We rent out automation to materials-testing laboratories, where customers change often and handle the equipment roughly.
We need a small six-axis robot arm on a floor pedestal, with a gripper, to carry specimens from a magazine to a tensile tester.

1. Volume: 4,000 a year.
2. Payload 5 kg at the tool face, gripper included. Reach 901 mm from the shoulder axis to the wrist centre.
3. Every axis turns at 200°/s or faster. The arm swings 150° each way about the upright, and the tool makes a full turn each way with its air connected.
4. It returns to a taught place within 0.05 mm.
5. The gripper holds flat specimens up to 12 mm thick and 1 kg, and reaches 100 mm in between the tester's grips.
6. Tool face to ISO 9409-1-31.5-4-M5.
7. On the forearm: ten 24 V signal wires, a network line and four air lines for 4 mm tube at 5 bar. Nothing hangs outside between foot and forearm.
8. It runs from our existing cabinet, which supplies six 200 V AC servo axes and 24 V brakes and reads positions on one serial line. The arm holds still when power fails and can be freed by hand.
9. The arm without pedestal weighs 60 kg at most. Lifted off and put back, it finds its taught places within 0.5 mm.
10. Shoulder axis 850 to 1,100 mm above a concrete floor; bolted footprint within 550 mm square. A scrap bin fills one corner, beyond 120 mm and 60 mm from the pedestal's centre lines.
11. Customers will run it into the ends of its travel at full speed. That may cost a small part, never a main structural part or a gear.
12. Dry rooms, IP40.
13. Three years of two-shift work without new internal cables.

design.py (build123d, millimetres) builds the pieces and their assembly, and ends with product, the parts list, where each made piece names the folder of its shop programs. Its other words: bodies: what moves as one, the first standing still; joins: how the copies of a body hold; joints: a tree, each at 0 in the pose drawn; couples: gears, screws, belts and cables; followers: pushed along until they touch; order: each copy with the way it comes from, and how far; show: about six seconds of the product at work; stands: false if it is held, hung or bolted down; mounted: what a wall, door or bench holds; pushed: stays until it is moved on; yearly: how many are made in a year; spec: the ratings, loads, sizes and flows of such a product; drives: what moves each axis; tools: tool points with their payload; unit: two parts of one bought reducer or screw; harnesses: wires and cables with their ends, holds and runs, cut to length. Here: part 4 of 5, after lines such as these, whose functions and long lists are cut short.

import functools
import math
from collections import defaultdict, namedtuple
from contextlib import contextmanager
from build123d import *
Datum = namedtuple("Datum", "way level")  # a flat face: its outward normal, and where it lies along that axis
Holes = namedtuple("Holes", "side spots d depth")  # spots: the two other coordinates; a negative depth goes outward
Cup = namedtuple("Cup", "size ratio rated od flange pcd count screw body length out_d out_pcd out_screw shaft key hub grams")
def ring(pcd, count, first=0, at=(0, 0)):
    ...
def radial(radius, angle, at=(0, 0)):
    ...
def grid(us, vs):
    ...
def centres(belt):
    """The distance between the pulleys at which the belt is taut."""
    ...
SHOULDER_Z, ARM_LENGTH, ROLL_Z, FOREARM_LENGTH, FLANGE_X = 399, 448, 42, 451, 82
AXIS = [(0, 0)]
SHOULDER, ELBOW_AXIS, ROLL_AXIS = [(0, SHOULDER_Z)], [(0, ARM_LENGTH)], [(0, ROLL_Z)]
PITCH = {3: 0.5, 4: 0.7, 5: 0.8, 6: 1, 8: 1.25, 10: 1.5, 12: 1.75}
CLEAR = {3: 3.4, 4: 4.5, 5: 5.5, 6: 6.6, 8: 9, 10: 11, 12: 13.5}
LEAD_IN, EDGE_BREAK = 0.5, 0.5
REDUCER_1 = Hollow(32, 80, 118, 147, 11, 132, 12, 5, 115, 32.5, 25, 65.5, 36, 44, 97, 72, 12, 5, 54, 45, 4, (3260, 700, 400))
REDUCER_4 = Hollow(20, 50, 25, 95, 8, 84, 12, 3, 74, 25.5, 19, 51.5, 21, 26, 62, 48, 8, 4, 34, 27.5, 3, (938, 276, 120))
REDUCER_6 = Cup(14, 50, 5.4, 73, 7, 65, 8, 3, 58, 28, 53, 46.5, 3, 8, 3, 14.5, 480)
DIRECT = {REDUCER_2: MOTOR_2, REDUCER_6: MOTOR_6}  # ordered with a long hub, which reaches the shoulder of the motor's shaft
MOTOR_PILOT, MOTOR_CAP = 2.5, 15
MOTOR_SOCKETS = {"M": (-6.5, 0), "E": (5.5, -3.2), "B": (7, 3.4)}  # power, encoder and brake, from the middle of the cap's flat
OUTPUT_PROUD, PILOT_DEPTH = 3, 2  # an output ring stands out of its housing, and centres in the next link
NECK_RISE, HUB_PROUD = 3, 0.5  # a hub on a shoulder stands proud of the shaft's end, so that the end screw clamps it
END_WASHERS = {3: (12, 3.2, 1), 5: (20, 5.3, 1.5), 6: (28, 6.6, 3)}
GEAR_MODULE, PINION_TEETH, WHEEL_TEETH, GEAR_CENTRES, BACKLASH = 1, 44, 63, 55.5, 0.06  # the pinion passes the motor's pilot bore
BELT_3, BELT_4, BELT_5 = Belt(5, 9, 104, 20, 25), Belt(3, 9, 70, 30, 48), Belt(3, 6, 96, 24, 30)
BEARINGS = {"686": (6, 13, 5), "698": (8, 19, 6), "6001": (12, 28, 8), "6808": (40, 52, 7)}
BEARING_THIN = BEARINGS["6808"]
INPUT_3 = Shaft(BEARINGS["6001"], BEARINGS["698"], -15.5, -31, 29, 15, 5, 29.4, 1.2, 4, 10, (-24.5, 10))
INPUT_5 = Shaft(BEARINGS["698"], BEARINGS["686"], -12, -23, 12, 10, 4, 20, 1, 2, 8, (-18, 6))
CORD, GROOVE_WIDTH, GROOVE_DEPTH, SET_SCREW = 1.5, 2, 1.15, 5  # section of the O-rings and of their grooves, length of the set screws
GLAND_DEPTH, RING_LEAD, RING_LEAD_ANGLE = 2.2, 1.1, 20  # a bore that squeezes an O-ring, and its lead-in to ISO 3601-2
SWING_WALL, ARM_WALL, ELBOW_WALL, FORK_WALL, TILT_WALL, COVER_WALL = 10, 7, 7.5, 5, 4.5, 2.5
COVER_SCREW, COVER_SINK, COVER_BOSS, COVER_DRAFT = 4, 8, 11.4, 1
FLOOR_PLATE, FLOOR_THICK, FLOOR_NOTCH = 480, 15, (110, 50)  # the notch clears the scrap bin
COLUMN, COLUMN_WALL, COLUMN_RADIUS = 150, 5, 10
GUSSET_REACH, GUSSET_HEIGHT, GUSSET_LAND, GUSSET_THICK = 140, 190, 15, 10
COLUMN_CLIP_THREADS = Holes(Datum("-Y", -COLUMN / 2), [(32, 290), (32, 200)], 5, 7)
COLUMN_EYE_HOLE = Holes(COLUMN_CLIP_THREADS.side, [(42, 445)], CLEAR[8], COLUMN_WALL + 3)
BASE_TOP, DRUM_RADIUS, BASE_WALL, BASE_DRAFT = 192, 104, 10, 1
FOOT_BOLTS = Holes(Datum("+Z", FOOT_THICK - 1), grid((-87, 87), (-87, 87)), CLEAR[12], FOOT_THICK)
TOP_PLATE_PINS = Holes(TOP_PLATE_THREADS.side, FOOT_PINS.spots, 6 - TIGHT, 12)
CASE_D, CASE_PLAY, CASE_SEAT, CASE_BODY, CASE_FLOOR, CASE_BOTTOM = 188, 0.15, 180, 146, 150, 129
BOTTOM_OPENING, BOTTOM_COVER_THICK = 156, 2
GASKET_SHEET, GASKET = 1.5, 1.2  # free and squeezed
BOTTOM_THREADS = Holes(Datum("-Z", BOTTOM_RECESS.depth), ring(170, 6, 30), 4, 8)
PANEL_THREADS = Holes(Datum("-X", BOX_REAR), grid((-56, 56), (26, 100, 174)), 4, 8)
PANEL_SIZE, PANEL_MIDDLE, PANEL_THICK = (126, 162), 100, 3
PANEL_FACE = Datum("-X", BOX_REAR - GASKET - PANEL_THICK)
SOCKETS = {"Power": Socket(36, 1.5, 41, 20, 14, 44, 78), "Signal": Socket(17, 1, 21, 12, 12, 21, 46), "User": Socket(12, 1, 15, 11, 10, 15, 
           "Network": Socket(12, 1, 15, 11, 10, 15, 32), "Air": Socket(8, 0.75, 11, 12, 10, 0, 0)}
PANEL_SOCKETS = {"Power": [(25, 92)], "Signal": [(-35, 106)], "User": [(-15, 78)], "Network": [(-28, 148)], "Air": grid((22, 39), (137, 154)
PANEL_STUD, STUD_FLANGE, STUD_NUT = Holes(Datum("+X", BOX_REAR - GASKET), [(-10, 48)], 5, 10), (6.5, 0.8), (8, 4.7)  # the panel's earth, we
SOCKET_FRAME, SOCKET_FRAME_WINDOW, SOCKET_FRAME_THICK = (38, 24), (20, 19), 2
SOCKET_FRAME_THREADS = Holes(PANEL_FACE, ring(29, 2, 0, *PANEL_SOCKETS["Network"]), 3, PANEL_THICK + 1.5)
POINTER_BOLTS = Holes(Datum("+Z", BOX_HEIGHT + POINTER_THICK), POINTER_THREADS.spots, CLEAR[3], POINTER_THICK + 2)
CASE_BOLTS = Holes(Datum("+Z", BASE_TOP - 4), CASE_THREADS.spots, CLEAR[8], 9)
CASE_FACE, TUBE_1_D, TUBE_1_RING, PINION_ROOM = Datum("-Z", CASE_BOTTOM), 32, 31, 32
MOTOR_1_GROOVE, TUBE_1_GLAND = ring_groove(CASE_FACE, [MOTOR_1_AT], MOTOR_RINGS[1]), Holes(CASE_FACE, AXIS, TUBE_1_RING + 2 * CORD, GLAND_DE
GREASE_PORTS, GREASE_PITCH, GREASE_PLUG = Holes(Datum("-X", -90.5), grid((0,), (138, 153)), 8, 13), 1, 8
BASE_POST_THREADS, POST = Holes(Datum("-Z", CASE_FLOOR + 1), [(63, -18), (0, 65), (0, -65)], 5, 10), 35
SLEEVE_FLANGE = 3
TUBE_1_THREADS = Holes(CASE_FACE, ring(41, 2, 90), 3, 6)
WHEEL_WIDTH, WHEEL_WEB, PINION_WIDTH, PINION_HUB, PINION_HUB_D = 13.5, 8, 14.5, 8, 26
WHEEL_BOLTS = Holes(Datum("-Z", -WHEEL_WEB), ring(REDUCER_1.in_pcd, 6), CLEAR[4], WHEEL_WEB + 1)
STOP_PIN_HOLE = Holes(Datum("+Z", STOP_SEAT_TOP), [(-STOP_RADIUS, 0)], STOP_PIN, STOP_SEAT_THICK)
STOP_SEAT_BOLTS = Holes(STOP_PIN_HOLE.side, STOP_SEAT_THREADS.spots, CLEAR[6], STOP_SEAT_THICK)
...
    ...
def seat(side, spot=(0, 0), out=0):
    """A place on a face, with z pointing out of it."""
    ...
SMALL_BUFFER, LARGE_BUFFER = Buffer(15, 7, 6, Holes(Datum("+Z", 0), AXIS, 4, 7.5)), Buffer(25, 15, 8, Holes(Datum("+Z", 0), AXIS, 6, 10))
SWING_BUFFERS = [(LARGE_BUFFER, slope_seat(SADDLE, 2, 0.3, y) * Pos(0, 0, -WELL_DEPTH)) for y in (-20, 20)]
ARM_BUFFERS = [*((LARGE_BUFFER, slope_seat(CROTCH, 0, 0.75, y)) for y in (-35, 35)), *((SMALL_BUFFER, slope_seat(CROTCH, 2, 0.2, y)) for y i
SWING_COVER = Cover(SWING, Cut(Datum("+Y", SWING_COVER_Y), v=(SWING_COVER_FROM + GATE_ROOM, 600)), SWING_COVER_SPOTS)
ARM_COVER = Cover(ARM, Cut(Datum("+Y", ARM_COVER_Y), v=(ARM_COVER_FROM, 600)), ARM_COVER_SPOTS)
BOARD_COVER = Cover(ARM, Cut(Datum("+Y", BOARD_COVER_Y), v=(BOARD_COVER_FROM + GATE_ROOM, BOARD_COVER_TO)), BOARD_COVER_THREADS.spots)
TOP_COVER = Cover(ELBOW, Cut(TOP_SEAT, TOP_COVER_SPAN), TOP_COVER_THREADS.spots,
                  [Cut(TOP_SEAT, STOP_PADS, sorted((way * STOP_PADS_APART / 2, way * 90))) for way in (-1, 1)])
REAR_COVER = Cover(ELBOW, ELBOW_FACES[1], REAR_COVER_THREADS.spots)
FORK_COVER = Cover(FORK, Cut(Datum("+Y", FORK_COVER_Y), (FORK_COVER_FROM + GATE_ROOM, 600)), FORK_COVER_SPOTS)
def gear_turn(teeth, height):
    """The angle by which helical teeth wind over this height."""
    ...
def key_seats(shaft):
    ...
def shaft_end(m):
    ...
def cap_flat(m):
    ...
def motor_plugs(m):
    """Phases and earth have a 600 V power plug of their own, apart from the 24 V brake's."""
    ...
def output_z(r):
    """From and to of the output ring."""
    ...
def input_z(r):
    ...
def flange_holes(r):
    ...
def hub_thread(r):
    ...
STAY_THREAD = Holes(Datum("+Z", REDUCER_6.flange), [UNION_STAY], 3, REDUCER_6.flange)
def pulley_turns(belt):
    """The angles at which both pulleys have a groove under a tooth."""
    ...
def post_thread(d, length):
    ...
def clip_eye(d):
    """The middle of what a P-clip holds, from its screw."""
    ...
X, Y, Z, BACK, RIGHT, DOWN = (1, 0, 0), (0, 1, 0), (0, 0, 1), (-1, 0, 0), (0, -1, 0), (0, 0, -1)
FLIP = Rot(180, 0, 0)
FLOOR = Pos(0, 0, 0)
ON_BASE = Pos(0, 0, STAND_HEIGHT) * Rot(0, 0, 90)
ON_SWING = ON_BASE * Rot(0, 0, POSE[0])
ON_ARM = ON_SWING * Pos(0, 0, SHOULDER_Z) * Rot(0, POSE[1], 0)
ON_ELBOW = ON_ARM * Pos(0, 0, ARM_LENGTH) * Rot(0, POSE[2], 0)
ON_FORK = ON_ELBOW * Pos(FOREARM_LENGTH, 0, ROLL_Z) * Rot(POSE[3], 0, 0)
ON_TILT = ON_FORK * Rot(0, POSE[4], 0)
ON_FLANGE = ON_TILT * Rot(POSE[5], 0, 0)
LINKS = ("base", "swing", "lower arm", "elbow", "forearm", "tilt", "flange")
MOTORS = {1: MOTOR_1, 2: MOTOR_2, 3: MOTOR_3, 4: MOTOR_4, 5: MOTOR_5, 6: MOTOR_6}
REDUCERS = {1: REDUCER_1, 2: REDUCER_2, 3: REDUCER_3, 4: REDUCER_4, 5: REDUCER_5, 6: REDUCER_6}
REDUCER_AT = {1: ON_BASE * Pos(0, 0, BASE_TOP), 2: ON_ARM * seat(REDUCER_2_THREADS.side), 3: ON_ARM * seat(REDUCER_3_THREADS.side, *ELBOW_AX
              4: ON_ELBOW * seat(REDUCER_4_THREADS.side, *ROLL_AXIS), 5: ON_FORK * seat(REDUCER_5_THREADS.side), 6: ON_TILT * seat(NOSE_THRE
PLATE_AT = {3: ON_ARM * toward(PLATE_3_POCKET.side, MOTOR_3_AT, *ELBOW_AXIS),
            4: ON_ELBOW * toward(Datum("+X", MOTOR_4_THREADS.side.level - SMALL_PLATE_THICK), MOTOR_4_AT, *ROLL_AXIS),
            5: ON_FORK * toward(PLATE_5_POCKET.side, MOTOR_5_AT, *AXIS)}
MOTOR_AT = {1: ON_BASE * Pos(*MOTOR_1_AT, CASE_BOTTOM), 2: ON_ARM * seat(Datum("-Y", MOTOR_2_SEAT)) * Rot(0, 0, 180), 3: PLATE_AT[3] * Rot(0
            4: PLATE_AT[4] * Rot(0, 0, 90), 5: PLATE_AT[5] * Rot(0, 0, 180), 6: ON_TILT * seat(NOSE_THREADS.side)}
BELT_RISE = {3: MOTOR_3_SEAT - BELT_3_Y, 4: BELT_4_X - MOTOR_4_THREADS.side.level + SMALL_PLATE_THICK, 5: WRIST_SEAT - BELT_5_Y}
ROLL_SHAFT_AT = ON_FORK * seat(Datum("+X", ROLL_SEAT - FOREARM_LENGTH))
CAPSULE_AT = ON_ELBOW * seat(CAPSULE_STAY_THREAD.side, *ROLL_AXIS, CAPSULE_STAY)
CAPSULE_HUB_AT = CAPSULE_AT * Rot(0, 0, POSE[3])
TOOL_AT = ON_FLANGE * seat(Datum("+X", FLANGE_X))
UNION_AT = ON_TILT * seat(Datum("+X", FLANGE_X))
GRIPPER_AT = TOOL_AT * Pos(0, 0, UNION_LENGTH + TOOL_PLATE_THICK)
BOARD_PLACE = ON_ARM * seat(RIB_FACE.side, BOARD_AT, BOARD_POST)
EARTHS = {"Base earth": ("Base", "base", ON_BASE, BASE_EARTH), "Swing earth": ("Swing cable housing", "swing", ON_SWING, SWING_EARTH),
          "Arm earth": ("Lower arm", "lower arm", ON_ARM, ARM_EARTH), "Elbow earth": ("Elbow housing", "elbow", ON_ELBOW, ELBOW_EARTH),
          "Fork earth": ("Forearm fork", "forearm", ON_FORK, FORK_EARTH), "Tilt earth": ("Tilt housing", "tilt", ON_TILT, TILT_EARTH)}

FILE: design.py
VALVE_PLUG_AT = ON_FORK * seat(VALVE_TOP, *VALVE_PLUG_THREAD.spots)

# ---------------------------------------------------------------- Putting together

PLACES, BODIES, JOINS, ORDER = defaultdict(list), defaultdict(list), [], []
BENCHES, FASTENERS, GRIPS, WIRED_AFTER = [ORDER], {}, {}, {}
SCREW_KINDS = {"Screw": "ISO4762", "Button screw": "ISO7380", "Low screw": "low head cap screw DIN 7984"}


def position(at, *local):
    return list((at * Pos(*local or (0, 0, 0))).position)


def heading(at, way):
    return list((at * Pos(*way)).position - at.position)


def seats(frame, holes, out=0):
    return [frame * seat(holes.side, spot, out) for spot in holes.spots]


def copy(name, body, at):
    PLACES[name].append(at)
    BODIES[body].append(f"{name}-{len(PLACES[name])}")
    return BODIES[body][-1]


def put(names, at, way=Z, travel=60):
    BENCHES[-1].append({"put": names, "from": heading(at, way), "travel": travel})


def fit(name, body, *places, way=Z, travel=60, **joins):
    """Puts copies of a piece on a body; they come from way, seen in their own frame."""
    names = [copy(name, body, at) for at in places]
    put(names, places[0], way, travel)
    JOINS.extend([n, other, how] for n in names for how, other in joins.items())
    return names[0]


def reroute(at, /, *moves, **more):
    """The last step takes a bent way: these moves lead from its place to the outside."""
    BENCHES[-1][-1] = {"put": BENCHES[-1][-1]["put"], "path": [heading(at, move) for move in moves], **more}


@contextmanager
def group(name, at, way, travel):
    """What is put together aside, and then goes in as one."""
    BENCHES.append([])
    yield
    steps = BENCHES.pop()
    BENCHES[-1].append({"group": name, "steps": steps})
    put([f"@{name}"], at, way, travel)


def screws(body, frame, holes, length, grip=0, kind="Screw", travel=10):
    # Cap screws are of class 12.9; they, the set screws and the standoffs go in with thread locker, which has no join here
    d = next(d for d in PITCH if holes.d in (d, CLEAR[d]))
    name = f"{kind} M{d}x{length}"
    FASTENERS[name] = {"bought": f"{SCREW_KINDS[kind]} M{d}x{length}", "finish": "stainless steel" if kind == "Button screw" else "blackened steel"}
    if kind == "Low screw":
        FASTENERS[name] |= {"material": "steel", "threads": stud(d, length)}
    return fit(name, body, *seats(frame, holes, grip), travel=length + travel)


def washered(body, frame, holes, length):
    d = next(d for d in PITCH if holes.d == CLEAR[d])
    fit(f"Washer M{d}", body, *seats(frame, holes), travel=20)
    return screws(body, frame, holes, length, WASHERS[d][2])


def sems(body, frame, holes, length, grip=0, kind="Screw", washer="washer"):
    """Small washers are captive on their screws, so that none drops into a link."""
    d = next(d for d in PITCH if holes.d in (d, CLEAR[d]))
    name, thick = f"{kind} M{d}x{length} with {washer}", (WASHERS if washer == "washer" else TOOTHED_WASHERS)[d][2]
    head, finish = ("socket cap screw 12.9", "blackened steel") if kind == "Screw" else ("socket button screw 10.9", "zinc steel")
    FASTENERS[name] = {"bought": f"{head} with captive {washer}, M{d} x {length}, DIN 6900", "material": "steel", "finish": finish, "threads": stud(d, length - thick)}
    return fit(name, body, *seats(frame, holes, grip), travel=length + 10)


def earth_screw(name):
    _, body, frame, holes = EARTHS[name]
    return sems(body, frame, holes, 2 * holes.d - 2, kind="Button screw", washer="toothed washer")


def o_ring(body, frame, groove):
    fit(f"O-ring {groove.d - 2 * GROOVE_WIDTH}x{CORD}", body, *seats(frame, groove, -GROOVE_DEPTH / 2), travel=30)


def dowels(body, frame, holes, piece):
    fit("Dowel 5x10", body, *seats(frame, holes, -5), travel=20, press=piece)


def buffers(body, frame, places):
    for b, at in places:
        fit("Buffer" if b is SMALL_BUFFER else "Large buffer", body, frame * at, travel=20)


def thread(holes, male=False, pitch=None):
    return [{"male": male, "d": holes.d, "pitch": pitch or PITCH[holes.d], "from": list(point(holes.side, spot)), "to": list(point(holes.side, spot, -holes.depth))}
            for spot in holes.spots]


def stud(d, length, pitch=None, top=0):
    return thread(Holes(Datum("+Z", top), AXIS, d, length), True, pitch)


def posts(body, frame, holes, length):
    name = f"Standoff M{holes.d}x{length}"
    FASTENERS[name] = {"bought": f"male-female hexagon standoff M{holes.d} x {length} + {holes.d + 3}, steel", "material": "steel", "finish": "zinc steel",
                       "threads": stud(holes.d, holes.d + 3) + thread(post_thread(holes.d, length))}
    return fit(name, body, *seats(frame, holes), travel=15)


def clip(label, body, frame, holes, d, turn, rise=0, k=0, way=Z, travel=30):
    """A P-clip on a tapped hole, or on a standoff in it."""
    hole = holes._replace(spots=holes.spots[k:k + 1])
    if rise:
        posts(body, frame, hole, rise)
    at = seats(frame, hole, rise)[0] * Rot(0, 0, turn)
    GRIPS[label] = fit(f"P-clip {round(d)}", body, at, way=way, travel=travel), at * Pos(clip_eye(d))
    return screws(body, frame, hole, 8, rise + CLIP_FOOT, "Button screw", travel - 10)


def tie_bracket(label, body, frame, holes, turn):
    hole = holes._replace(spots=holes.spots[:1])
    posts(body, frame, hole, POST)
    at = seats(frame, hole, POST)[0] * Rot(0, 0, turn)
    GRIPS[label] = fit("Tie bracket", body, at), at * Pos(BRACKET_BACK + TRUNK / 2, 0, 0)
    sems(body, frame, hole, 10, POST + BRACKET_THICK, washer="toothed washer")


def motor(axis, body, turn=None, travel=60):
    name, at = f"Motor {MOTORS[axis].watts} W", MOTOR_AT[axis]
    put([*(copy(f"{name} {part}", body, at) for part in ("case", "stator", "brake", "encoder")), copy(f"{name} rotor", f"rotor {axis}", turn or at)], at, DOWN, travel)


def motor_copy(axis, part):
    return f"Motor {MOTORS[axis].watts} W {part}-{2 if axis == 5 else 1}"


def motor_screws(axis, body, length):
    m = MOTORS[axis]
    screws(body, MOTOR_AT[axis], Holes(Datum("-Z", -m.flange), ring(m.pcd, 4, 45), m.screw, 0), length)


def end_screw(axis, kind="Screw"):
    m = MOTORS[axis]
    fit(f"End washer M{m.end}", f"rotor {axis}", *seats(MOTOR_AT[axis], shaft_end(m), HUB_PROUD), travel=20)
    screws(f"rotor {axis}", MOTOR_AT[axis], shaft_end(m), {3: 8, 5: 12, 6: 16}[m.end], HUB_PROUD + END_WASHERS[m.end][2], kind)


def reducer(axis, body, output, driver, output_at=None, driver_at=None, travel=70, shaft=None):
    """A hollow unit comes whole. A cup unit's wave generator is keyed and screwed to its shaft first, and the greased unit goes on over it."""
    at, r = REDUCER_AT[axis], REDUCERS[axis]
    parts = [copy(f"Reducer {axis} housing", body, at), copy(f"Reducer {axis} output", output, output_at or at), copy(f"Wave generator {axis}", driver, driver_at or at)]
    if isinstance(r, Cup):
        put([parts.pop()], at, Z, 30)
    if r in DIRECT:
        end_screw(axis)
    if shaft:
        fit("Set screw", driver, *seats(driver_at, hub_thread(r)), travel=12)
        bearing(shaft.nose, driver_at * Pos(0, 0, shaft.inner), (output, None), (driver, f"Input shaft {axis}-1"))
    fit(f"O-ring {axis}", body, at * Pos(0, 0, 0.39 * CORD), travel=30)
    put(parts, at, Z, travel)


def reducer_screws(axis, body, length):
    screws(body, REDUCER_AT[axis], flange_holes(REDUCERS[axis]), length)


def v_ring(axis, body):
    fit(f"V-ring {axis}", body, REDUCER_AT[axis] * Pos(0, 0, output_z(REDUCERS[axis])[1] - PILOT_DEPTH), travel=20, press=f"Reducer {axis} housing-1")


def bearing(size, at, outer, inner, way=Z, travel=40):
    """outer and inner: the body, and the copy that the ring is pressed into or onto."""
    name = next(name for name in BEARINGS if BEARINGS[name] == size)
    rings = [copy(f"Bearing {name} {ring} ring", body, at) for ring, (body, _) in (("outer", outer), ("inner", inner))]
    JOINS.extend([ring, other, "press"] for ring, (_, other) in zip(rings, (outer, inner)) if other)
    put(rings, at, way, travel)

def pulley(name, body, at, shaft):
    fit(name, body, at, travel=25)
    fit("Set screw", body, at * seat(Datum("+Y", shaft / 2 + SET_SCREW)), travel=20)


def belt_motor(axis, body, belt, plate, length):
    """A motor on its sliding plate, with its pulley and, hung on that, its belt."""
    turned_at = PLATE_AT[axis] * Rot(0, 0, pulley_turns(belt)[0])
    fit(plate, body, PLATE_AT[axis])
    motor(axis, body, turned_at)
    motor_screws(axis, body, length)
    pulley(f"Motor pulley {axis}", f"rotor {axis}", turned_at * Pos(0, 0, BELT_RISE[axis]), MOTORS[axis].shaft)
    fit(f"Belt {axis}", body, PLATE_AT[axis] * Pos(0, 0, BELT_RISE[axis]))
    reroute(PLATE_AT[axis], (-0.9 * centres(belt), 0, 0), (0, 0, 30))


def driven_pulley_at(axis, belt):
    return PLATE_AT[axis] * Pos(centres(belt), 0, BELT_RISE[axis]) * Rot(0, 0, pulley_turns(belt)[1])


def belt_input(axis, body, casting, belt, shaft, offset, output_at):
    """The input shaft in its fixed bearing and its seal, then the reducer on its inner end and the pulley on its outer one."""
    driver, at = f"input {axis}", driven_pulley_at(axis, belt) * Pos(0, 0, -offset) * FLIP
    with group(f"input shaft {axis}", at, Z, 40):
        spindle = fit(f"Input shaft {axis}", driver, at)
        bearing(shaft.bearing, at * Pos(0, 0, shaft.seat), (body, None), (driver, spindle), DOWN)
    fit(f"Circlip {shaft.bearing[1]}", body, at * Pos(0, 0, shaft.seat + shaft.bearing[2]), travel=50, snap=casting)
    fit(f"Input seal {axis}", body, at * Pos(0, 0, -LEAD_IN) * FLIP, way=DOWN, travel=50, press=casting)
    for plane in key_seats(shaft):
        fit(f"Key {shaft.key}", driver, at * plane.location, travel=10, press=spindle)
    reducer(axis, body, LINKS[axis], driver, output_at, at, 40, shaft)
    pulley(f"Input pulley {axis}", driver, driven_pulley_at(axis, belt), shaft.bearing[0])


def sockets(body, frame, face, thick, kinds):
    for kind, spots in kinds.items():
        wired = SOCKETS[kind].plug
        fit(f"{kind} socket", body, *(frame * seat(face, spot) for spot in spots), way=DOWN if wired else Z, travel=30)
        fit(f"Lock nut M{SOCKETS[kind].thread}", body, *(frame * (seat(face, spot) if wired else seat(face, spot, -thick) * FLIP) for spot in spots), travel=30)


def cover(name, body, frame, shape):
    fit(name, body, frame, way=tuple(normal(shape.cut.side)), travel=60)
    screws(body, frame, Holes(shape.cut.side, shape.spots, COVER_SCREW, 0), 10, COVER_WALL, "Button screw")


def build_pedestal():
    fit("Floor plate", "base", FLOOR)
    fit("Column", "base", FLOOR, weld="Floor plate-1")
    fit("Weld nut", "base", seats(FLOOR, COLUMN_EYE_HOLE, -COLUMN_WALL)[0] * FLIP, weld="Column-1")
    for turn in range(0, 360, 90):
        gusset = fit("Gusset", "base", Rot(0, 0, turn) * Pos(COLUMN / 2, GUSSET_THICK / 2, FLOOR_THICK) * Rot(90, 0, 0), way=X, weld="Column-1")
        JOINS.append([gusset, "Floor plate-1", "weld"])
    fit("Top plate", "base", ON_BASE, weld="Column-1")
    fit("Dowel 6x20", "base", *seats(ON_BASE, TOP_PLATE_PINS, -TOP_PLATE_PINS.depth + 1), press="Top plate-1")
    fit("Eye bolt", "base", *seats(FLOOR, COLUMN_EYE_HOLE))
    for k, label in enumerate(("column upper", "column lower")):
        clip(label, "base", FLOOR, COLUMN_CLIP_THREADS, FLOOR_LEADS, 0, k=k)


def build_base():
    fit("Base", "base", ON_BASE)
    fit("Zero pointer", "base", ON_BASE)
    screws("base", ON_BASE, POINTER_BOLTS, 12)
    with group("drive 1", ON_BASE, Z, 200):
        fit("Gear case", "base", ON_BASE)
        fit("Stop seat", "base", ON_BASE)
        screws("base", ON_BASE, STOP_SEAT_BOLTS, 30)
        reducer(1, "base", "swing", "input 1", ON_SWING * Pos(0, 0, BASE_TOP))
        unit, wheel_at = BENCHES[-1].pop(), REDUCER_AT[1] * Pos(0, 0, input_z(REDUCER_1))
        with group("reducer 1", ON_BASE, Z, 70):
            BENCHES[-1].append(unit)
            fit("Wheel", "input 1", wheel_at, way=DOWN)
            screws("input 1", wheel_at, WHEEL_BOLTS, 12)
        reducer_screws(1, "base", 20)
        v_ring(1, "base")
        fit(f"O-ring {TUBE_1_RING}x{CORD}", "base", *seats(ON_BASE, TUBE_1_GLAND, GROOVE_WIDTH / 2 - GLAND_DEPTH))
        fit("Base tube", "base", ON_BASE * Pos(0, 0, CASE_BOTTOM), way=DOWN, travel=110)
        screws("base", ON_BASE, TUBE_1_THREADS, 8, SLEEVE_FLANGE, "Button screw")
        o_ring("base", ON_BASE, MOTOR_1_GROOVE)
        with group("motor 1", ON_BASE, DOWN, 100):
            teeth, wheel_teeth = NECK_RISE + PINION_HUB, BASE_TOP + input_z(REDUCER_1) + PILOT_DEPTH - WHEEL_WIDTH - CASE_BOTTOM
            in_mesh = MOTOR_AT[1] * Rot(0, 0, gear_turn(PINION_TEETH, teeth - wheel_teeth))
            motor(1, "base", in_mesh)
            fit("Pinion", "rotor 1", in_mesh * Pos(0, 0, teeth))
            end_screw(1, "Button screw")
        reroute(ON_BASE, (0, 0, -PINION_WIDTH - 1), (0, 0, -85), lead=round(360 / gear_turn(PINION_TEETH, 1)), at=list(MOTOR_AT[1].position))  # it turns as the teeth slide in
        motor_screws(1, "base", 16)
        fit("Grease plug", "base", *seats(ON_BASE, GREASE_PORTS), travel=20)
        tie_bracket("base", "base", ON_BASE, BASE_POST_THREADS, -90)
        clip("left", "base", ON_BASE, BASE_POST_THREADS, FOREARM_LEADS, 90, POST, 1)
        clip("right", "base", ON_BASE, BASE_POST_THREADS, SIGNAL_LEADS, -90, POST, 2)
    screws("base", ON_BASE, CASE_BOLTS, 20)
    with group("stop 1", ON_BASE, Z, 40):
        pin = fit("Swing stop pin", "base", *seats(ON_BASE, STOP_PIN_HOLE))
        fit("Stop sleeve", "base", *seats(ON_BASE, STOP_PIN_HOLE), press=pin)


def build_swing():
    with group("swing", ON_SWING, Z, 60):
        fit("Swing housing", "swing", ON_SWING)
        buffers("swing", ON_SWING, SWING_BUFFERS)
        fit("Hatch plug", "swing", *seats(ON_SWING, STOP_HATCH), travel=15, press="Swing housing-1")
        o_ring("swing", ON_SWING, SWING_GROOVE)
    sems("swing", ON_SWING, SWING_BOLTS, 20)
    fit("Swing seal", "swing", *seats(ON_SWING, SWING_SEAL_SEAT, -SWING_SEAL_SEAT.depth), press="Swing housing-1")
    fit("Saddle cover", "swing", ON_SWING, travel=230)
    screws("swing", ON_SWING, SADDLE_THREADS, 8, SADDLE_COVER_THICK, "Button screw")
    fit("Stop block", "swing", ON_SWING)
    fit("Spacer", "swing", *seats(ON_SWING, STOP_BLOCK_THREADS))
    sems("swing", ON_SWING, STOP_BLOCK_THREADS, 12, STOP_BLOCK_FOOT, "Button screw")


def build_lower_arm():
    body = "lower arm"
    with group("lower arm", ON_ARM, Y, 250):
        fit("Lower arm", body, ON_ARM)
        o_ring(body, ON_ARM, MOTOR_2_GROOVE)
        motor(2, body, travel=130)
        motor_screws(2, body, 16)
        reducer(2, body, "swing", "rotor 2", ON_SWING * seat(REDUCER_2_THREADS.side, *SHOULDER), REDUCER_AT[2] * Rot(0, 0, 180))
        reducer_screws(2, body, 25)
        v_ring(2, body)
        tie_bracket("barrel", body, ON_ARM, ARM_POST_THREAD, 3)
        belt_input(3, body, "Lower arm-1", BELT_3, INPUT_3, ELBOW_SEAT - BELT_3_Y, ON_ELBOW * seat(REDUCER_3_THREADS.side))
        reducer_screws(3, body, 20)
        v_ring(3, body)
        with group("motor 3", PLATE_AT[3], Z, 140):
            belt_motor(3, body, BELT_3, "Motor plate 3", 14)
        screws(body, ON_ARM, PLATE_3_THREADS, 12, PLATE_3_THICK)
        buffers(body, ON_ARM, ARM_BUFFERS)
        fit("Shoulder sleeve", body, *seats(ON_ARM, SHOULDER_SLEEVE_SEAT), press="Lower arm-1")
        cell_at = seats(ON_ARM, CELL_THREAD)[0] * Rot(0, 0, 180)
        with group("battery", cell_at * Rot(0, -28, 0), Z, 60):
            holder = fit("P-clip 14", body, cell_at)
            fit("Battery", body, cell_at * Pos(clip_eye(CELL[0])) * Rot(-90, 0, 0), clamp=holder)
        screws(body, ON_ARM, CELL_THREAD, 8, CLIP_FOOT, "Button screw")
        posts(body, ON_ARM, BOARD_THREADS, BOARD_POST)
        fit("Encoder board", body, BOARD_PLACE, way=(-0.2, 0, 1), travel=70)
        screws(body, ON_ARM, BOARD_THREADS, 8, BOARD_POST + BOARD_THICK, "Button screw")
    washered("swing", ON_SWING, SHOULDER_BOLTS, 30)
    posts("swing", ON_SWING, SWING_POST_THREAD, SWING_POST)
    fit("Tie plate", "swing", *seats(ON_SWING, SWING_POST_THREAD, SWING_POST))
    screws("swing", ON_SWING, SWING_POST_THREAD, 8, SWING_POST + TIE_PLATE_THICK, "Button screw")
    fit("Swing cable housing", "swing", ON_SWING, way=Y, travel=80)
    screws("swing", ON_SWING, SWING_HOUSING_BOLTS, 16)


def build_elbow():
    body = "elbow"
    fit("Elbow housing", body, ON_ELBOW, way=Y, travel=150)
    washered(body, ON_ELBOW, ELBOW_BOLTS, 25)
    fit("Arm cable housing", "lower arm", ON_ARM, way=Y)
    screws("lower arm", ON_ARM, ARM_HOUSING_BOLTS, 16)
    fit("Elbow sleeve", "lower arm", *seats(ON_ARM, SLEEVE_BORE))
    screws("lower arm", ON_ARM, SLEEVE_THREADS, 8, SLEEVE_FLANGE, "Button screw")
    pulley_at = driven_pulley_at(4, BELT_4) * Pos(0, 0, PULLEY_4_WEB - PULLEY_4_FACE / 2)
    reducer(4, body, "forearm", "input 4", ON_FORK * seat(Datum("+X", ELBOW_FRONT - FOREARM_LENGTH)), pulley_at * Pos(0, 0, -input_z(REDUCER_4)))
    unit = BENCHES[-1].pop()
    with group("drive 4", REDUCER_AT[4], Z, 80):
        BENCHES[-1].append(unit)
        fit("Roll pulley", "input 4", pulley_at, way=DOWN)
        screws("input 4", pulley_at, PULLEY_4_BOLTS, 16)
    reducer_screws(4, body, 16)
    clip("elbow", body, ON_ELBOW, ELBOW_CLIP_THREAD, TRUNK, 90, way=(-0.4, 0, 1), travel=70)
    clip("loop", body, ON_ELBOW, LOOP_CLIP_THREAD, HOSES, -90, travel=150)
    clip("front", body, ON_ELBOW, FRONT_CLIP_THREAD, CAPSULE_LEADS, 90, way=(-1.2, 0, 1), travel=55)
    with group("motor 4", ON_ELBOW, Z, 70):
        belt_motor(4, body, BELT_4, "Small motor plate", 8)
    reroute(ON_ELBOW, (-13.5, 0, 0), (0, 0, 110))
    screws(body, ON_ELBOW, MOTOR_4_THREADS, 12, SMALL_PLATE_THICK)
    with group("roll shaft", ROLL_SHAFT_AT, Z, 100):
        fit("Roll shaft", "forearm", ROLL_SHAFT_AT)
        fit("Roll tube", "forearm", ROLL_SHAFT_AT, way=DOWN, glue="Roll shaft-1")
        fit("Stop pin 6x16", "forearm", ROLL_SHAFT_AT * Pos(*ROLL_SHAFT_PIN.spots[0], 0.3), press="Roll shaft-1")
    screws("forearm", ROLL_SHAFT_AT, ROLL_SHAFT_BOLTS, 12)
    fit("End bush", "forearm", ROLL_SHAFT_AT * Pos(0, 0, TUBE_4_ENDS[0]), press="Roll tube-1")
    reroute(ON_ELBOW, (-20, 0, 0), (-180, 5, 0))
    fit("Dog ring", "dog", ROLL_SHAFT_AT * Pos(0, 0, ROLL_FLANGE + 0.1), travel=80)
    fit("Circlip 40", "forearm", ROLL_SHAFT_AT * Pos(0, 0, DOG_GROOVE_Z + DOG_GROOVE - DOG_CLIP[1]), travel=80, snap="Roll shaft-1")
    posts(body, ON_ELBOW, CAPSULE_STAY_THREAD, CAPSULE_STAY)
    put([copy("Twist capsule case", body, CAPSULE_AT), copy("Twist capsule hub", "forearm", CAPSULE_HUB_AT)], CAPSULE_AT, travel=80)
    screws(body, ON_ELBOW, CAPSULE_STAY_THREAD, 8, CAPSULE_STAY + CAPSULE_LUG)
    WIRED_AFTER["Capsule"] = fit("Set screw", "forearm", CAPSULE_HUB_AT * seat(Datum("+X", ROLL_JOURNAL / 2 + SET_SCREW), *CAPSULE_THREAD.spots), travel=20)
    fit("Extension", body, ON_ELBOW, way=X, travel=120)
    screws(body, ON_ELBOW, EXTENSION_BOLTS, 20)
    fit("Well plug", body, *seats(ON_ELBOW, WELL_PLUG_SEATS), travel=15, press="Extension-1")
    fit("Stop pin 8x20", body, seats(ON_ELBOW, DOG_STOP_HOLE, -4)[0] * FLIP, way=DOWN, press="Extension-1")
    fit("Eye plug", body, *seats(ON_ELBOW, EYE_THREAD))
    bearing(BEARING_THIN, seats(ON_ELBOW, ROLL_BEARING_SEAT, -ROLL_BEARING_SEAT.depth)[0], (body, "Extension-1"), ("forearm", "Roll shaft-1"))
    fit("Lip seal", body, *seats(ON_ELBOW, ROLL_BEARING_SEAT, -5), press="Extension-1")


def build_wrist():
    body = "forearm"
    fit("Dowel 4x12", body, *seats(ROLL_SHAFT_AT, ROLL_SHAFT_DOWELS, -6), travel=20, press="Roll shaft-1")
    fit("Forearm fork", body, ON_FORK, way=X)
    sems(body, ON_FORK, FORK_BOLTS, 16)
    dowels(body, ON_FORK, FORK_PINS, "Forearm fork-1")
    fit("Throat plug", body, ON_FORK * seat(Datum("+X", THROAT_X)), travel=20, press="Forearm fork-1")
    belt_input(5, body, "Forearm fork-1", BELT_5, INPUT_5, WRIST_SEAT - BELT_5_Y, ON_TILT * seat(REDUCER_5_THREADS.side))
    reducer_screws(5, body, 12)
    with group("motor 5", PLATE_AT[5], Z, 110):
        belt_motor(5, body, BELT_5, "Small motor plate", 8)
    screws(body, ON_FORK, MOTOR_5_THREADS, 12, SMALL_PLATE_THICK)
    fit("Tilt housing", "tilt", ON_TILT, way=Y, travel=100)
    screws("tilt", ON_TILT, TILT_BOLTS, 8)
    WIRED_AFTER["Wrist"] = earth_screw("Tilt earth")
    with group("motor 6", MOTOR_AT[6], Z, 90):
        fit("Motor adapter", "tilt", MOTOR_AT[6])
        o_ring("tilt", MOTOR_AT[6], MOTOR_6_GROOVE)
        motor(6, "tilt")
        motor_screws(6, "tilt", 10)
    reducer(6, "tilt", "flange", "rotor 6", ON_FLANGE * seat(NOSE_THREADS.side, out=ADAPTER_THICK))
    reducer_screws(6, "tilt", 18)
    flange_at = ON_FLANGE * seat(Datum("+X", FLANGE_SEAT))
    with group("tool flange", flange_at, Z, 60):
        dowels("flange", flange_at, FLANGE_PIN, fit("Tool flange", "flange", flange_at))
    screws("flange", flange_at, FLANGE_BOLTS, 6, kind="Low screw")
    fit("Wrist sleeve", "tilt", ON_TILT * seat(JOURNAL.side) * Rot(0, 0, TIE_FINGER_TURN), press="Tilt housing-1")
    with group("support cheek", ON_FORK, Y, 40):
        fit("Fork cable housing", body, ON_FORK)
        bearing(BEARING_THIN, ON_FORK * seat(Datum("+Y", FORK_GAP)), (body, "Fork cable housing-1"), ("tilt", None), DOWN)
    screws(body, ON_FORK, FORK_HOUSING_BOLTS, 12)


def build_clips():
    for name in list(EARTHS)[:-1]:
        earth_screw(name)
    clip("arm lower", "lower arm", ON_ARM, ARM_CLIP_THREADS, TRUNK, 0, 15)
    clip("arm upper", "lower arm", ON_ARM, ARM_CLIP_THREADS, TRUNK, 0, POST, 1)
    clip("cheek", "lower arm", ON_ARM, ARM_HOUSING_CLIP, TRUNK, 0)
    WIRED_AFTER["Arm"] = clip("wrist", "forearm", ON_FORK, FORK_CLIP_THREAD, WRIST_LEADS, -90)
    fit("Cable bush", "forearm", ON_FORK * seat(FORK_BOLTS.side, out=WASHERS[4][2]), travel=20, press="Forearm fork-1")


def build_covers():
    with group("connector panel", ON_BASE, BACK, 60):
        fit("Connector panel", "base", ON_BASE)
        fit("Earth stud", "base", *seats(ON_BASE, PANEL_STUD), weld="Connector panel-1")
        fit("Toothed washer M5", "base", *seats(ON_BASE, PANEL_STUD, STUD_FLANGE[1]))
        fit("Nut M5", "base", *seats(ON_BASE, PANEL_STUD, STUD_FLANGE[1] + TOOTHED_WASHERS[5][2]))
        fit("Panel gasket", "base", ON_BASE, way=X)
        sockets("base", ON_BASE, PANEL_FACE, PANEL_THICK, PANEL_SOCKETS)
        fit("Socket frame", "base", ON_BASE, way=BACK)
        screws("base", ON_BASE, SOCKET_FRAME_THREADS, 8, SOCKET_FRAME_THICK, "Button screw")
    screws("base", ON_BASE, PANEL_THREADS, 10, GASKET + PANEL_THICK, "Button screw")
    fit("Bottom gasket", "base", ON_BASE, way=DOWN)
    fit("Bottom cover", "base", ON_BASE, way=DOWN)
    screws("base", ON_BASE, BOTTOM_THREADS, 8, GASKET + BOTTOM_COVER_THICK, "Button screw")
    with group("deck", ON_FORK, Z, 40):
        fit("Deck plate", "forearm", ON_FORK)
        sockets("forearm", ON_FORK, DECK_FACE, DECK_THICK, DECK_SOCKETS)
    screws("forearm", ON_FORK, DECK_THREADS, 8, DECK_THICK, "Button screw")
    cover("Board cover", "lower arm", ON_ARM, BOARD_COVER)
    for turn in (0, 180):
        cover("Swing cover", "swing", ON_SWING * Rot(0, 0, turn), SWING_COVER)
        cover("Arm cover", "lower arm", ON_ARM * Rot(0, 0, turn), ARM_COVER)
        cover("Fork cover", "forearm", ON_FORK * Rot(turn, 0, 0), FORK_COVER)
    cover("Elbow top cover", "elbow", ON_ELBOW, TOP_COVER)
    cover("Elbow rear cover", "elbow", ON_ELBOW, REAR_COVER)


def bolt_down():
    for (x, y), at in zip(FOOT_BOLTS.spots, seats(ON_BASE, FOOT_BOLTS)):
        for name, rise in (("Washer M12", 0), ("Foot bolt", WASHERS[12][2])):
            BENCHES[-1].append({"put": [copy(name, "base", at * Pos(0, 0, rise))], "path": [[0, 0, FOOT_BOLT + 5], heading(ON_BASE, (4 * x, 4 * y, 0))]})

def build_tool():
    stay = FLANGE_X + UNION_RING[0] - TILT_NOSE - ADAPTER_THICK - REDUCER_6.flange
    posts("tilt", REDUCER_AT[6], STAY_THREAD, stay)
    put([copy("Rotary union rotor", "flange", TOOL_AT), copy("Rotary union stator", "tilt", UNION_AT)], TOOL_AT)
    screws("tilt", REDUCER_AT[6], STAY_THREAD, 8, stay + UNION_LUG)
    plate_at = TOOL_AT * Pos(0, 0, UNION_LENGTH)
    lower, upper = (seats(plate_at, holes, -holes.depth / 2) for holes in AIR_RING_SEATS)
    fit("Air O-ring", "flange", *lower, way=DOWN)
    with group("tool plate", plate_at, Z, 60):
        plate = fit("Tool plate", "flange", plate_at)
        for holes in (UNION_PINS, GRIPPER_PINS):
            dowels("flange", plate_at, holes, plate)
    screws("flange", plate_at, TOOL_PLATE_BOLTS, 55)
    fit("Air O-ring", "flange", *upper)
    jaws = {"left jaw": GRIPPER_AT * Pos(JAW_OPEN, 0, 0), "right jaw": GRIPPER_AT * Pos(-JAW_OPEN, 0, GRIPPER_THICK) * Rot(0, 180, 0)}
    put([copy("Gripper body", "flange", GRIPPER_AT), *(copy("Gripper jaw", body, at) for body, at in jaws.items())], GRIPPER_AT)
    screws("flange", GRIPPER_AT, GRIPPER_BOLTS, 35)
    for body, at in jaws.items():
        finger_at = at * seat(Datum("+X", PAD_THICK), (TOOL_PLATE[1][1] + 1, GRIPPER_THICK / 2))
        with group(f"{body}'s finger", finger_at, X, 60):
            fit("Finger pad", body, finger_at, way=DOWN, glue=fit("Finger", body, finger_at))
        screws(body, at, JAW_BOLTS, 16)
    fit("Valve", "forearm", ON_FORK)
    screws("forearm", ON_FORK, VALVE_BOLTS, 30)
    fit("Dust cap", "forearm", ON_FORK * seat(DECK_FACE, *DECK_SOCKETS["Network"], SOCKETS["Network"].front))
    fit("Valve plug", "forearm", VALVE_PLUG_AT)
    for frame, body, face, kinds in ((ON_FORK, "forearm", DECK_FACE, {"User": DECK_SOCKETS["User"]}), (ON_BASE, "base", PANEL_FACE, PANEL_SOCKETS)):
        for kind, spots in kinds.items():
            if SOCKETS[kind].plug:
                fit(f"{kind} plug", body, frame * seat(face, spots[0], SOCKETS[kind].front))


build_pedestal()
with group("robot", FLOOR, Z, 40):
    build_base()
    build_swing()
    build_lower_arm()
    build_elbow()
    build_wrist()
    build_clips()
    build_covers()
bolt_down()
build_tool()


def copies(name, piece):
    return [at * piece for at in PLACES[name]]


# ---------------------------------------------------------------- Wiring
# The controller stands in a cabinet of its own, on 230 V; its stop circuit cuts the amplifiers and the brake supply.
# Motor phases, 3 x 200 V from its six amplifiers: power socket to each motor; 3.8, 4.4, 2.6, 1.0, 1.0 and 0.8 A, three times that at peak.
# Earth: each motor, each link and the connector panel has a wire of its own from a pin of the power socket, and a terminal of its own; AWG18 to the links, 0.09 ohm at most.
# Brakes, 24 V 2 A from its brake output: power socket to each motor's brake plug. Beside the cabinet these lines pass a release box with its own batteries.
# Measuring, 24 V 0.2 A: signal socket to the encoder board, whose 5 V rail and three RS-485 lines serve the six encoders, on screened twisted pairs.
# Backup, 3.6 V 0.2 mA from the lithium cell through the board to the encoders.
# User, 24 V 0.5 A, ten wires, with Ethernet and four air lines at 5 bar: base panel to forearm deck; two wires work the gripper's valve.
# No jacketed cable crosses a joint: single wires, bare twisted pairs and triples, 2 mm screened pairs and hoses lie loose and greased side by side, so that each twists by itself.
# The harnesses are made and tested on the bench; they part in the elbow housing and beside motor 5.

PHASES = {1: (20, 3.8), 2: (20, 4.4), 3: (22, 2.6), 4: (26, 1), 5: (26, 1), 6: (26, 0.8)}  # AWG and amperes
SCREEN = ("GND", "screen", 0)
ENCODER_SUPPLY = {1: ("+5V", "red", 0.06), 2: ("GND", "black", 0.06), 3: ("BACKUP", "orange", 0), 4: ("GND", "brown", 0)}
LINK_SUPPLY, LINK_PAIR = {1: ("+24V", "red", 0.2), 2: ("GND", "black", 0.2)}, {3: ("LINK_A", "blue", 0), 4: ("LINK_B", "violet", 0), 5: SCREEN}
NETWORK_PAIRS = ({1: ("TX+", "yellow", 0), 3: ("TX-", "orange", 0)}, {2: ("RX+", "white", 0), 4: ("RX-", "blue", 0)})
USER_COLOURS = ("brown", "blue", "white", "green", "pink", "yellow", "black", "grey", "red", "violet")
# Pins that come before each group; in the power socket the earths and three empty places part the phases from the 24 V circuits
POWER_PINS, ENCODER_PINS = {"Earths": 24, "Brakes": 34}, 7
CAPSULE_PINS = {"Motor 5": 0, "Motor 6": 5, "Brakes": 10, "Encoder 5": 14, "Encoder 6": 21, "Lines": 28, "Ethernet": 38}
HOSE = {"kind": "blue PU hose 4x2.5", "d": 4}
Inline = namedtuple("Inline", "by at leads")  # leads: the free lengths on the base's side and on the tool's
ELBOW_PLUGS = {"Motor 5": Inline("Micro-Fit 2x3", (80, 43, 68), (75, 55)), "Motor 6": Inline("Micro-Fit 2x3", (80, 30, 68), (75, 55)),
               "Brakes": Inline("PicoBlade 4", (84, 43, 78), (85, 55)), "Encoder 5": Inline("DF11 8", (80, 43, 57), (80, 60)),
               "Encoder 6": Inline("DF11 8", (80, 30, 57), (80, 60)), "Lines": Inline("DF11 10", (80, 27, 48), (80, 65)), "Ethernet": Inline("M5 4", (72, 42, 47), (55, 51))}
HOSE_UNIONS = {f"Hose {k}": Inline("fitting", (92, y, z), (length, 102)) for k, (y, (z, length)) in enumerate(grid((32, 43), ((16, 107), (25, 102))), 1)}
FRONT_WAY = ((155, 33, 82), (167, 25, 91), (187, 24, 91))
WRIST_PLUGS = {"Wrist motor": Inline("Micro-Fit 2x3", (-102, 58, -14), (92, 40)), "Wrist encoder": Inline("PicoBlade 7", (-102, 58, 2), (100, 45)),
               "Wrist brake": Inline("PicoBlade 2", (-102, 58, -5), (100, 50))}


def end(on, by, at, local=(0, 0, 0), out=Z, row=Y, **more):
    return {"on": on, "by": by, "at": position(at, *local), "out": heading(at, out), "row": heading(at, row), **more}


def hold(at, local, along, **how):
    return {"at": position(at, *local), "along": heading(at, along), **how}


def clipped(*labels, **more):
    return {label: hold(GRIPS[label][1], (0, 0, 0), Y, by=GRIPS[label][0], **more) for label in labels}


def via(frame, *points):
    return [position(frame, *p) for p in points]


def inline(plugs, body, frame, out, other, **more):
    return {name: {"body": body, "by": by, "at": position(frame, *at), "out": heading(frame, out), "row": heading(frame, Y), "mates": f"{other}.{name}",
                   "keyed": "by a numbered sleeve", **more} for name, (by, at, _) in plugs.items()}


def air_seats():
    return [ON_BASE * seat(PANEL_FACE, spot) for spot in PANEL_SOCKETS["Air"]] + [ON_FORK * seat(DECK_FACE, spot) for spot in DECK_SOCKETS["Air"]]


def air_ends(*numbers):
    return {f"Air {k}": end(f"Air socket-{k}", "fitting", air_seats()[k - 1], (0, 0, -SOCKETS["Air"].rear), DOWN) for k in numbers}


def tied(label):
    bracket, at = GRIPS[label]
    return {f"{label} {k}": hold(at, (0, 0, z), Z, tie=bracket) for k, z in enumerate(BRACKET_TIES, 1)}


def motor_ends(k, **more):
    m = MOTORS[k]
    return {f"{name}{k}": end(motor_copy(k, "encoder"), motor_plugs(m)[name], MOTOR_AT[k], (cap_flat(m), y, MOTOR_CAP / 2 - m.length + rise), X, **more)
            for name, (y, rise) in MOTOR_SOCKETS.items()}


def earth_end(name, out):
    casting, _, frame, holes = EARTHS[name]
    return {name: end(f"{casting}-1", f"ring M{holes.d}", *seats(frame, holes), out=out, row=Z)}


def singles(size, cores, start, finish, shifts=(0, 0)):
    return [[net, f"{start}.{pin + shifts[0]}", f"{finish}.{pin + shifts[1]}", size.format(colour), load] for pin, (net, colour, load) in cores.items()]


def cable(kind, d, cores, start, finish, shifts=(0, 0)):
    return {"kind": kind, "d": d, "from": start, "to": finish,
            "cores": [[net, *(str(pin + shift) for shift in shifts), colour, load] for pin, (net, colour, load) in cores.items()]}


def data_pair(cores, *way):
    return cable("1x2x0.08 screened twisted pair torsion cable", 2, cores, *way)


def earth_wire(start, finish):
    return ["PE", start, finish, "AWG18 green-yellow PTFE torsion 600 V", 0]


def motor_wires(k, *way):
    awg, amps = PHASES[k]
    phases = {pin: (f"M{k} {net}", colour, amps) for pin, (net, colour) in enumerate(zip("UVW", ("red", "white", "black")), 1)}
    earth = singles(f"AWG{min(awg, 22)} {{}} PTFE torsion 600 V", {4: ("PE", "green-yellow", 0)}, *way)
    if awg == 26:
        return [cable("3x0.13 twisted triple PTFE torsion 600 V", 1.7, phases, *way), *earth]
    return singles(f"AWG{awg} {{}} PTFE torsion 600 V", phases, *way) + earth


def brake_pair(cores, *way):
    return cable("2x0.13 twisted pair PTFE torsion 600 V", 1.3, cores, *way)


def brake_wires(k, *way):
    return [brake_pair({1: (f"M{k} BRAKE", "yellow", 0.35), 2: (f"M{k} RETURN", "blue", 0.35)}, *way)]


def signal_wires(cores, *way):
    return [cable("2x0.08 twisted pair PTFE torsion", 1.2, {pin: cores[pin] for pin in (first, first + 1)}, *way) for first in list(cores)[::2]]


def user_wires(*way):
    return signal_wires({pin: (f"USER{pin}", colour, 0.5) for pin, colour in enumerate(USER_COLOURS, 1)}, *way)


def network_wires(*way):
    return [data_pair(cores, *way) for cores in NETWORK_PAIRS]


def encoder_wires(k, *way):
    """Supply, backup and data; two encoders share a bus."""
    bus = f"E{k - (k - 1) % 2}{k + k % 2}"
    return [*signal_wires(ENCODER_SUPPLY, *way), data_pair({5: (f"{bus}_A", "blue", 0), 6: (f"{bus}_B", "violet", 0), 7: SCREEN}, *way)]


def harness(name, after, ends, holds, runs, wires):
    return {"name": name, "after": WIRED_AFTER[after], "ends": ends, "holds": holds, "runs": runs,
            "wires": [wire for wire in wires if isinstance(wire, list)], "cables": [wire for wire in wires if isinstance(wire, dict)]}


def arm_harness():
    ends = {f"J{k}": {"board": "Encoder board-1", "ref": f"J{k}", "keyed": "by a numbered sleeve"} for k in (1, 2, 3, 4)}
    for kind, by in (("Power", "M23 48"), ("Signal", "M17 8"), ("User", "M12 12"), ("Network", "M12 4")):
        ends[kind] = end("Connector panel-1", by, ON_BASE * seat(PANEL_FACE, *PANEL_SOCKETS[kind]), (0, 0, -SOCKETS[kind].rear), DOWN, drawn=f"{kind} socket-1")
    ends |= air_ends(1, 2, 3, 4) | motor_ends(1) | motor_ends(2) | motor_ends(3) | motor_ends(4)
    rings = earth_end("Base earth", X) | earth_end("Swing earth", RIGHT) | earth_end("Arm earth", BACK) | earth_end("Elbow earth", Y)
    rings["Panel earth"] = end("Earth stud-1", f"ring M{PANEL_STUD.d}", *seats(ON_BASE, PANEL_STUD, STUD_FLANGE[1]), out=X, row=Z)
    ends |= rings | inline(ELBOW_PLUGS, "elbow", ON_ELBOW, BACK, "Capsule") | inline(HOSE_UNIONS, "elbow", ON_ELBOW, BACK, "Forearm")
    wires = [{**HOSE, "from": f"Air {k}", "to": f"Hose {k}"} for k in (1, 2, 3, 4)] + user_wires("User", "Lines") + network_wires("Network", "Ethernet")
    for k in MOTORS:
        wires += encoder_wires(k, f"J{(k + 3) // 2}", f"E{k}" if k < 5 else f"Encoder {k}", (ENCODER_PINS * (1 - k % 2), 0))  # two to a header
        wires += motor_wires(k, "Power", f"M{k}" if k < 5 else f"Motor {k}", (4 * k - 4, 0))
        wires += brake_wires(k, "Power", f"B{k}" if k < 5 else "Brakes", (POWER_PINS["Brakes"] + 2 * k - 2, 2 * (k == 6)))
    wires += [earth_wire(f"Power.{pin}", to) for pin, to in enumerate([*(f"{name}.1" for name in rings), "Motor 5.5", "Motor 6.5"], POWER_PINS["Earths"] + 1)]
    wires += [*signal_wires(LINK_SUPPLY, "Signal", "J1"), data_pair(LINK_PAIR, "Signal", "J1")]
    holds = {"swing": hold(PLACES["Tie plate"][0], (TIE_AT, 0, TIE_PLATE_THICK + TRUNK / 2), RIGHT, tie="Tie plate-1"),
             **tied("base"), **tied("barrel"), **clipped("left", "right", "arm lower", "arm upper", "cheek", "elbow")}
    runs = [
        ["Power", 180, "left"],
        *([f"Air {k}", length, *via(ON_BASE, (-86, 48, 130)), "left"] for k, length in enumerate((185, 190, 185, 190), 1)),
        *([name, length, "right"] for name, length in (("Signal", 180), ("User", 190), ("Network", 190))),
        ["Power", 120, *via(ON_BASE, (-100, 10, 70), (-112, -10, 50)), "Base earth"],
        ["Power", 100, *via(ON_BASE, (-110, 30, 75), (-125, 30, 50)), "Panel earth"],
        ["swing", 95, *via(ON_SWING, (-10, 84, 338), (-28, 80, 354)), "Swing earth"],
        *([name, 120, *via(ON_BASE, (50, y, 132)), "base 1"] for name, y in (("left", 32), ("right", -36))),
        *([name, 150, *via(ON_BASE, (-12, y, 28), (-28, 48, 80)), "left"] for name, y in (("M1", 12), ("E1", 22), ("B1", 26))),
        *([f"{label} 1", BRACKET_TIES[1] - BRACKET_TIES[0], f"{label} 2"] for label in ("base", "barrel")),
        ["base 2", 470, *via(ON_BASE, (62, 0, 44), (32, 0, 17), (2, 0, 44)), *via(ON_SWING, (0, 0, 130), (0, 0, 218), (0, 36, 248), (0, 68, 252)), "swing"],  # hangs in a loop under axis 1
        ["swing", 212, *via(ON_ARM, (0, 106, 0), (4, 90, 44)), "barrel 2"],  # bends behind motor 2
        ["barrel 1", 95, *via(ON_ARM, (2, 0, 74)), "arm lower", 80, "arm upper", 110, *via(ON_ARM, (-10, 70, 236)), "cheek"],
        *(["barrel 2", length, *via(ON_ARM, (-16, 66, 48), (-52, 77, 16)), name] for name, length in (("M2", 120), ("E2", 130), ("B2", 130))),
        ["barrel 1", 55, *via(ON_ARM, (0, -8, 47)), "Arm earth"],
        ["arm lower", 108, *via(ON_ARM, (-12, 32, 150), (10, 46, 148)), "J1"],
        ["arm lower", 85, *via(ON_ARM, (0, 42, 148)), "J2"],
        *(["arm lower", length, *via(ON_ARM, (-6, 26, 170)), name] for name, length in (("M3", 105), ("B3", 110))),
        ["arm upper", 85, *via(ON_ARM, (0, 46, 160)), "J3", 80, "E3"],
        ["arm upper", 100, *via(ON_ARM, (-16, 45, 165), (4, 48, 151), (23, 44, 165)), "J4"],
        ["cheek", 360, *via(ON_ARM, (0, 98, 420), (0, 58, ARM_LENGTH)), *via(ON_ELBOW, (-16, 26, 4), (-38, 24, 32), (-28, 31, 61)), "elbow"],  # twists in the sleeve of axis 3
        *(["elbow", length, *via(ON_ELBOW, (42, 42, 74), (38, 34, 84)), name] for name, length in (("M4", 75), ("E4", 85), ("B4", 85))),
        ["elbow", 68, *via(ON_ELBOW, (20, 22, 68), (10, 2, 68)), "Elbow earth"],
        *(["elbow", plug.leads[0], name] for name, plug in (ELBOW_PLUGS | HOSE_UNIONS).items()),
    ]
    return harness("Arm", "Arm", ends, holds, runs, wires)


def capsule_leads():
    """The leads of the twist capsule's case; their plugs go back into the elbow housing one by one, before the extension comes."""
    ends = {"Case": end("Twist capsule case-1", "mould", *seats(CAPSULE_AT, CAPSULE_OUTLET)), **inline(ELBOW_PLUGS, "elbow", ON_ELBOW, X, "Arm", after=WIRED_AFTER["Arm"])}
    wires = user_wires("Lines", "Case", (0, CAPSULE_PINS["Lines"])) + network_wires("Ethernet", "Case", (0, CAPSULE_PINS["Ethernet"]))
    for k in (5, 6):
        pins, brake = CAPSULE_PINS[f"Motor {k}"], 2 * (k == 6)
        wires += motor_wires(k, f"Motor {k}", "Case", (0, pins)) + [earth_wire(f"Motor {k}.5", f"Case.{pins + 5}")]
        wires += brake_wires(k, "Brakes", "Case", (brake, CAPSULE_PINS["Brakes"] + brake))
        wires += encoder_wires(k, f"Encoder {k}", "Case", (0, CAPSULE_PINS[f"Encoder {k}"]))
    runs = [*([name, plug.leads[1], "front"] for name, plug in ELBOW_PLUGS.items()), ["front", 95, *via(ON_ELBOW, *FRONT_WAY), "Case"]]
    return harness("Capsule", "Capsule", ends, clipped("front"), runs, wires)


def forearm_harness():
    """The four hoses, and the leads of the twist capsule's hub: these are fed through the roll shaft's window as the capsule goes on, and turn with the forearm."""
    ends = {kind: end("Deck plate-1", by, ON_FORK * seat(DECK_FACE, *DECK_SOCKETS[kind]), (0, 0, -SOCKETS[kind].rear), DOWN, drawn=f"{kind} socket-2", fitted_in_place=True)
            for kind, by in (("User", "M12 12"), ("Network", "M12 4"))}
    ends |= air_ends(5, 6, 7, 8) | motor_ends(5) | earth_end("Fork earth", X) | {"Hub": end("Twist capsule hub-1", "mould", CAPSULE_HUB_AT * CAPSULE_INLET)}
    ends |= inline(HOSE_UNIONS, "elbow", ON_ELBOW, X, "Arm") | inline(WRIST_PLUGS, "forearm", ON_FORK, BACK, "Wrist")
    wires = [{**HOSE, "from": f"Hose {k}", "to": f"Air {k + 4}"} for k in (1, 2, 3, 4)]
    for k, power, earth, brake, encoder in ((5, "M5", "Fork earth.1", "B5", "E5"), (6, "Wrist motor", "Wrist motor.5", "Wrist brake", "Wrist encoder")):
        pins = CAPSULE_PINS[f"Motor {k}"]
        wires += motor_wires(k, "Hub", power, (pins, 0)) + [earth_wire(f"Hub.{pins + 5}", earth)] + brake_wires(k, "Hub", brake, (CAPSULE_PINS["Brakes"] + 2 * (k == 6), 0))
        wires += encoder_wires(k, "Hub", encoder, (CAPSULE_PINS[f"Encoder {k}"], 0))
    wires += user_wires("Hub", "User", (CAPSULE_PINS["Lines"], 0)) + network_wires("Hub", "Network", (CAPSULE_PINS["Ethernet"], 0))
    holds = {**clipped("loop"), "bush": hold(PLACES["Cable bush"][0], (0, 0, 1), Z, by="Cable bush-1", after="Cable bush-1")}
    runs = [
        *([name, plug.leads[1], *via(ON_ELBOW, (126, 40, plug.at[2] - 6), (140, 36, 6)), "loop"] for name, plug in HOSE_UNIONS.items()),
        # Only the hoses twist: back along the belly and forward along axis 4, in a loose greased braid; their walls shear by 3 % at most
        {"via": ["loop", 540, *via(ON_ELBOW, (50, 14, -24), (-4, 7, -30), (-40, 3, 6), (-4, 0, ROLL_Z), (130, 0, ROLL_Z), (260, 0, ROLL_Z - 3)), "bush"], "cover": "braid"},
        ["Hub", 60, "bush"],
        *(["bush", length, *via(ON_FORK, (-142, y, -6)), name] for name, y, length in (("Air 5", -16, 88), ("Air 6", 16, 88), ("Air 7", -24, 86), ("Air 8", 24, 86),
                                                                                      ("User", 8, 86), ("Network", -22, 95))),
        *(["bush", 66, name] for name in ("M5", "E5", "B5")),
        ["bush", 62, *via(ON_FORK, (-134, 0, -18)), "Fork earth"],
        *(["bush", WRIST_PLUGS[name].leads[0], *via(ON_FORK, (-142, 30, z)), name] for name, z in zip(WRIST_PLUGS, (-18, 16, -18))),
    ]
    return harness("Forearm", "Arm", ends, holds, runs, wires)


def wrist_harness():
    """It is plugged into motor 6 before that goes in; its tail is led out through the journal, and the sleeve slips over it."""
    ends = motor_ends(6, after=motor_copy(6, "encoder")) | earth_end("Tilt earth", (0.8, 0.6, 0))
    ends |= inline(WRIST_PLUGS, "forearm", ON_FORK, X, "Forearm", after=WIRED_AFTER["Arm"])
    wires = encoder_wires(6, "Wrist encoder", "E6")
    wires += motor_wires(6, "Wrist motor", "M6") + brake_wires(6, "Wrist brake", "B6") + [earth_wire("Wrist motor.5", "Tilt earth.1")]
    tie = hold(PLACES["Wrist sleeve"][0], (TIE_HOLE.side.level + WRIST_LEADS / 2, 0, TIE_RISE), RIGHT, tie="Wrist sleeve-1", after=WIRED_AFTER["Arm"])
    holds = {**clipped("wrist", after=WIRED_AFTER["Arm"]), "journal": tie}
    coil = [(x, 51 + 1.4 * k, z) for k in range(9) for x, z in [radial(25 - k / 2, 45 * k - 90)]]
    way_in = ((0, 61, 17), (-5, 51, 10), (-5, 39, 5))
    runs = [
        *([name, plug.leads[1], "wrist"] for name, plug in WRIST_PLUGS.items()),
        ["wrist", 238, *via(ON_FORK, (-30, 52, -14), *coil), "journal"],  # coils round axis 5
        *(["journal", length, *via(ON_TILT, *way_in, (-17, 27, z)), name] for name, z, length in (("M6", -3, 76), ("E6", 5, 78), ("B6", 6, 79))),
        ["journal", 100, *via(ON_TILT, *way_in, (-14, 26, 18)), "Tilt earth"],
    ]
    return harness("Wrist", "Wrist", ends, holds, runs, wires)


def battery_leads():
    return {"name": "Battery", "after": WIRED_AFTER["Arm"], "runs": [["Cell", 50, "J5"]],
            "ends": {"Cell": end("Battery-1", "lead", PLACES["Battery"][0], (0, 0, CELL[1] / 2), pitch=2), "J5": {"board": "Encoder board-1", "ref": "J5"}},
            "wires": [["CELL", "Cell.1", "J5.1", "AWG26 red", 0.001], ["GND", "Cell.2", "J5.2", "AWG26 black", 0.001]]}


def floor_cables():
    leads = {"Power": ("M23 48", "grey ready-made motor cable", 15), "Signal": ("M17 8", "ready-made signal cable", 7), "User": ("M12 12", "ready-made sensor cable", 6),
             "Network": ("M12 4", "ready-made Ethernet cable", 5)}
    ends = {kind: end(f"{kind} socket-1", by, PLACES[f"{kind} plug"][-1], (0, 0, SOCKETS[kind].reach), drawn=f"{kind} plug-{len(PLACES[f'{kind} plug'])}")
            for kind, (by, _, _) in leads.items()}
    ends |= {f"Air {k}": end(f"Air socket-{k}", "fitting", air_seats()[k - 1], (0, 0, SOCKETS["Air"].front)) for k in (3, 4)}
    ends["Cabinet"] = {"by": "open", "at": [566, 48, 22], "out": [-0.35, -0.94, 0]}
    holds = {**clipped("column upper", "column lower"), "loom": hold(FLOOR, (-35, -247, 560), DOWN), "conduit": hold(Pos(0, 0, -70) * GRIPS["column lower"][1], (0, 0, 4), Y)}
    runs = [*([name, length, "loom"] for name, length in (("Signal", 160), ("User", 125), ("Network", 200), ("Air 3", 195), ("Air 4", 210))),
            {"via": ["loom", 345, [-20, -170, 440], [40, -100, 365], "column upper"], "cover": "ties"},
            ["Power", 530, [-35, -305, 580], [-35, -244, 424], [10, -120, 370], "column upper", 91, "column lower", 71, "conduit"],
            {"via": ["conduit", 660, [143, -90, 36], [286, -114, 30], [415, -109, 22], [517, -47, 22], "Cabinet"], "cover": "conduit 29"}]
    cables = [{"kind": kind, "d": d, "from": name, "to": "Cabinet"} for name, (_, kind, d) in leads.items()]
    return {"name": "Floor", "ends": ends, "holds": holds, "runs": runs, "cables": cables + [{**HOSE, "from": f"Air {k}", "to": "Cabinet"} for k in (3, 4)]}
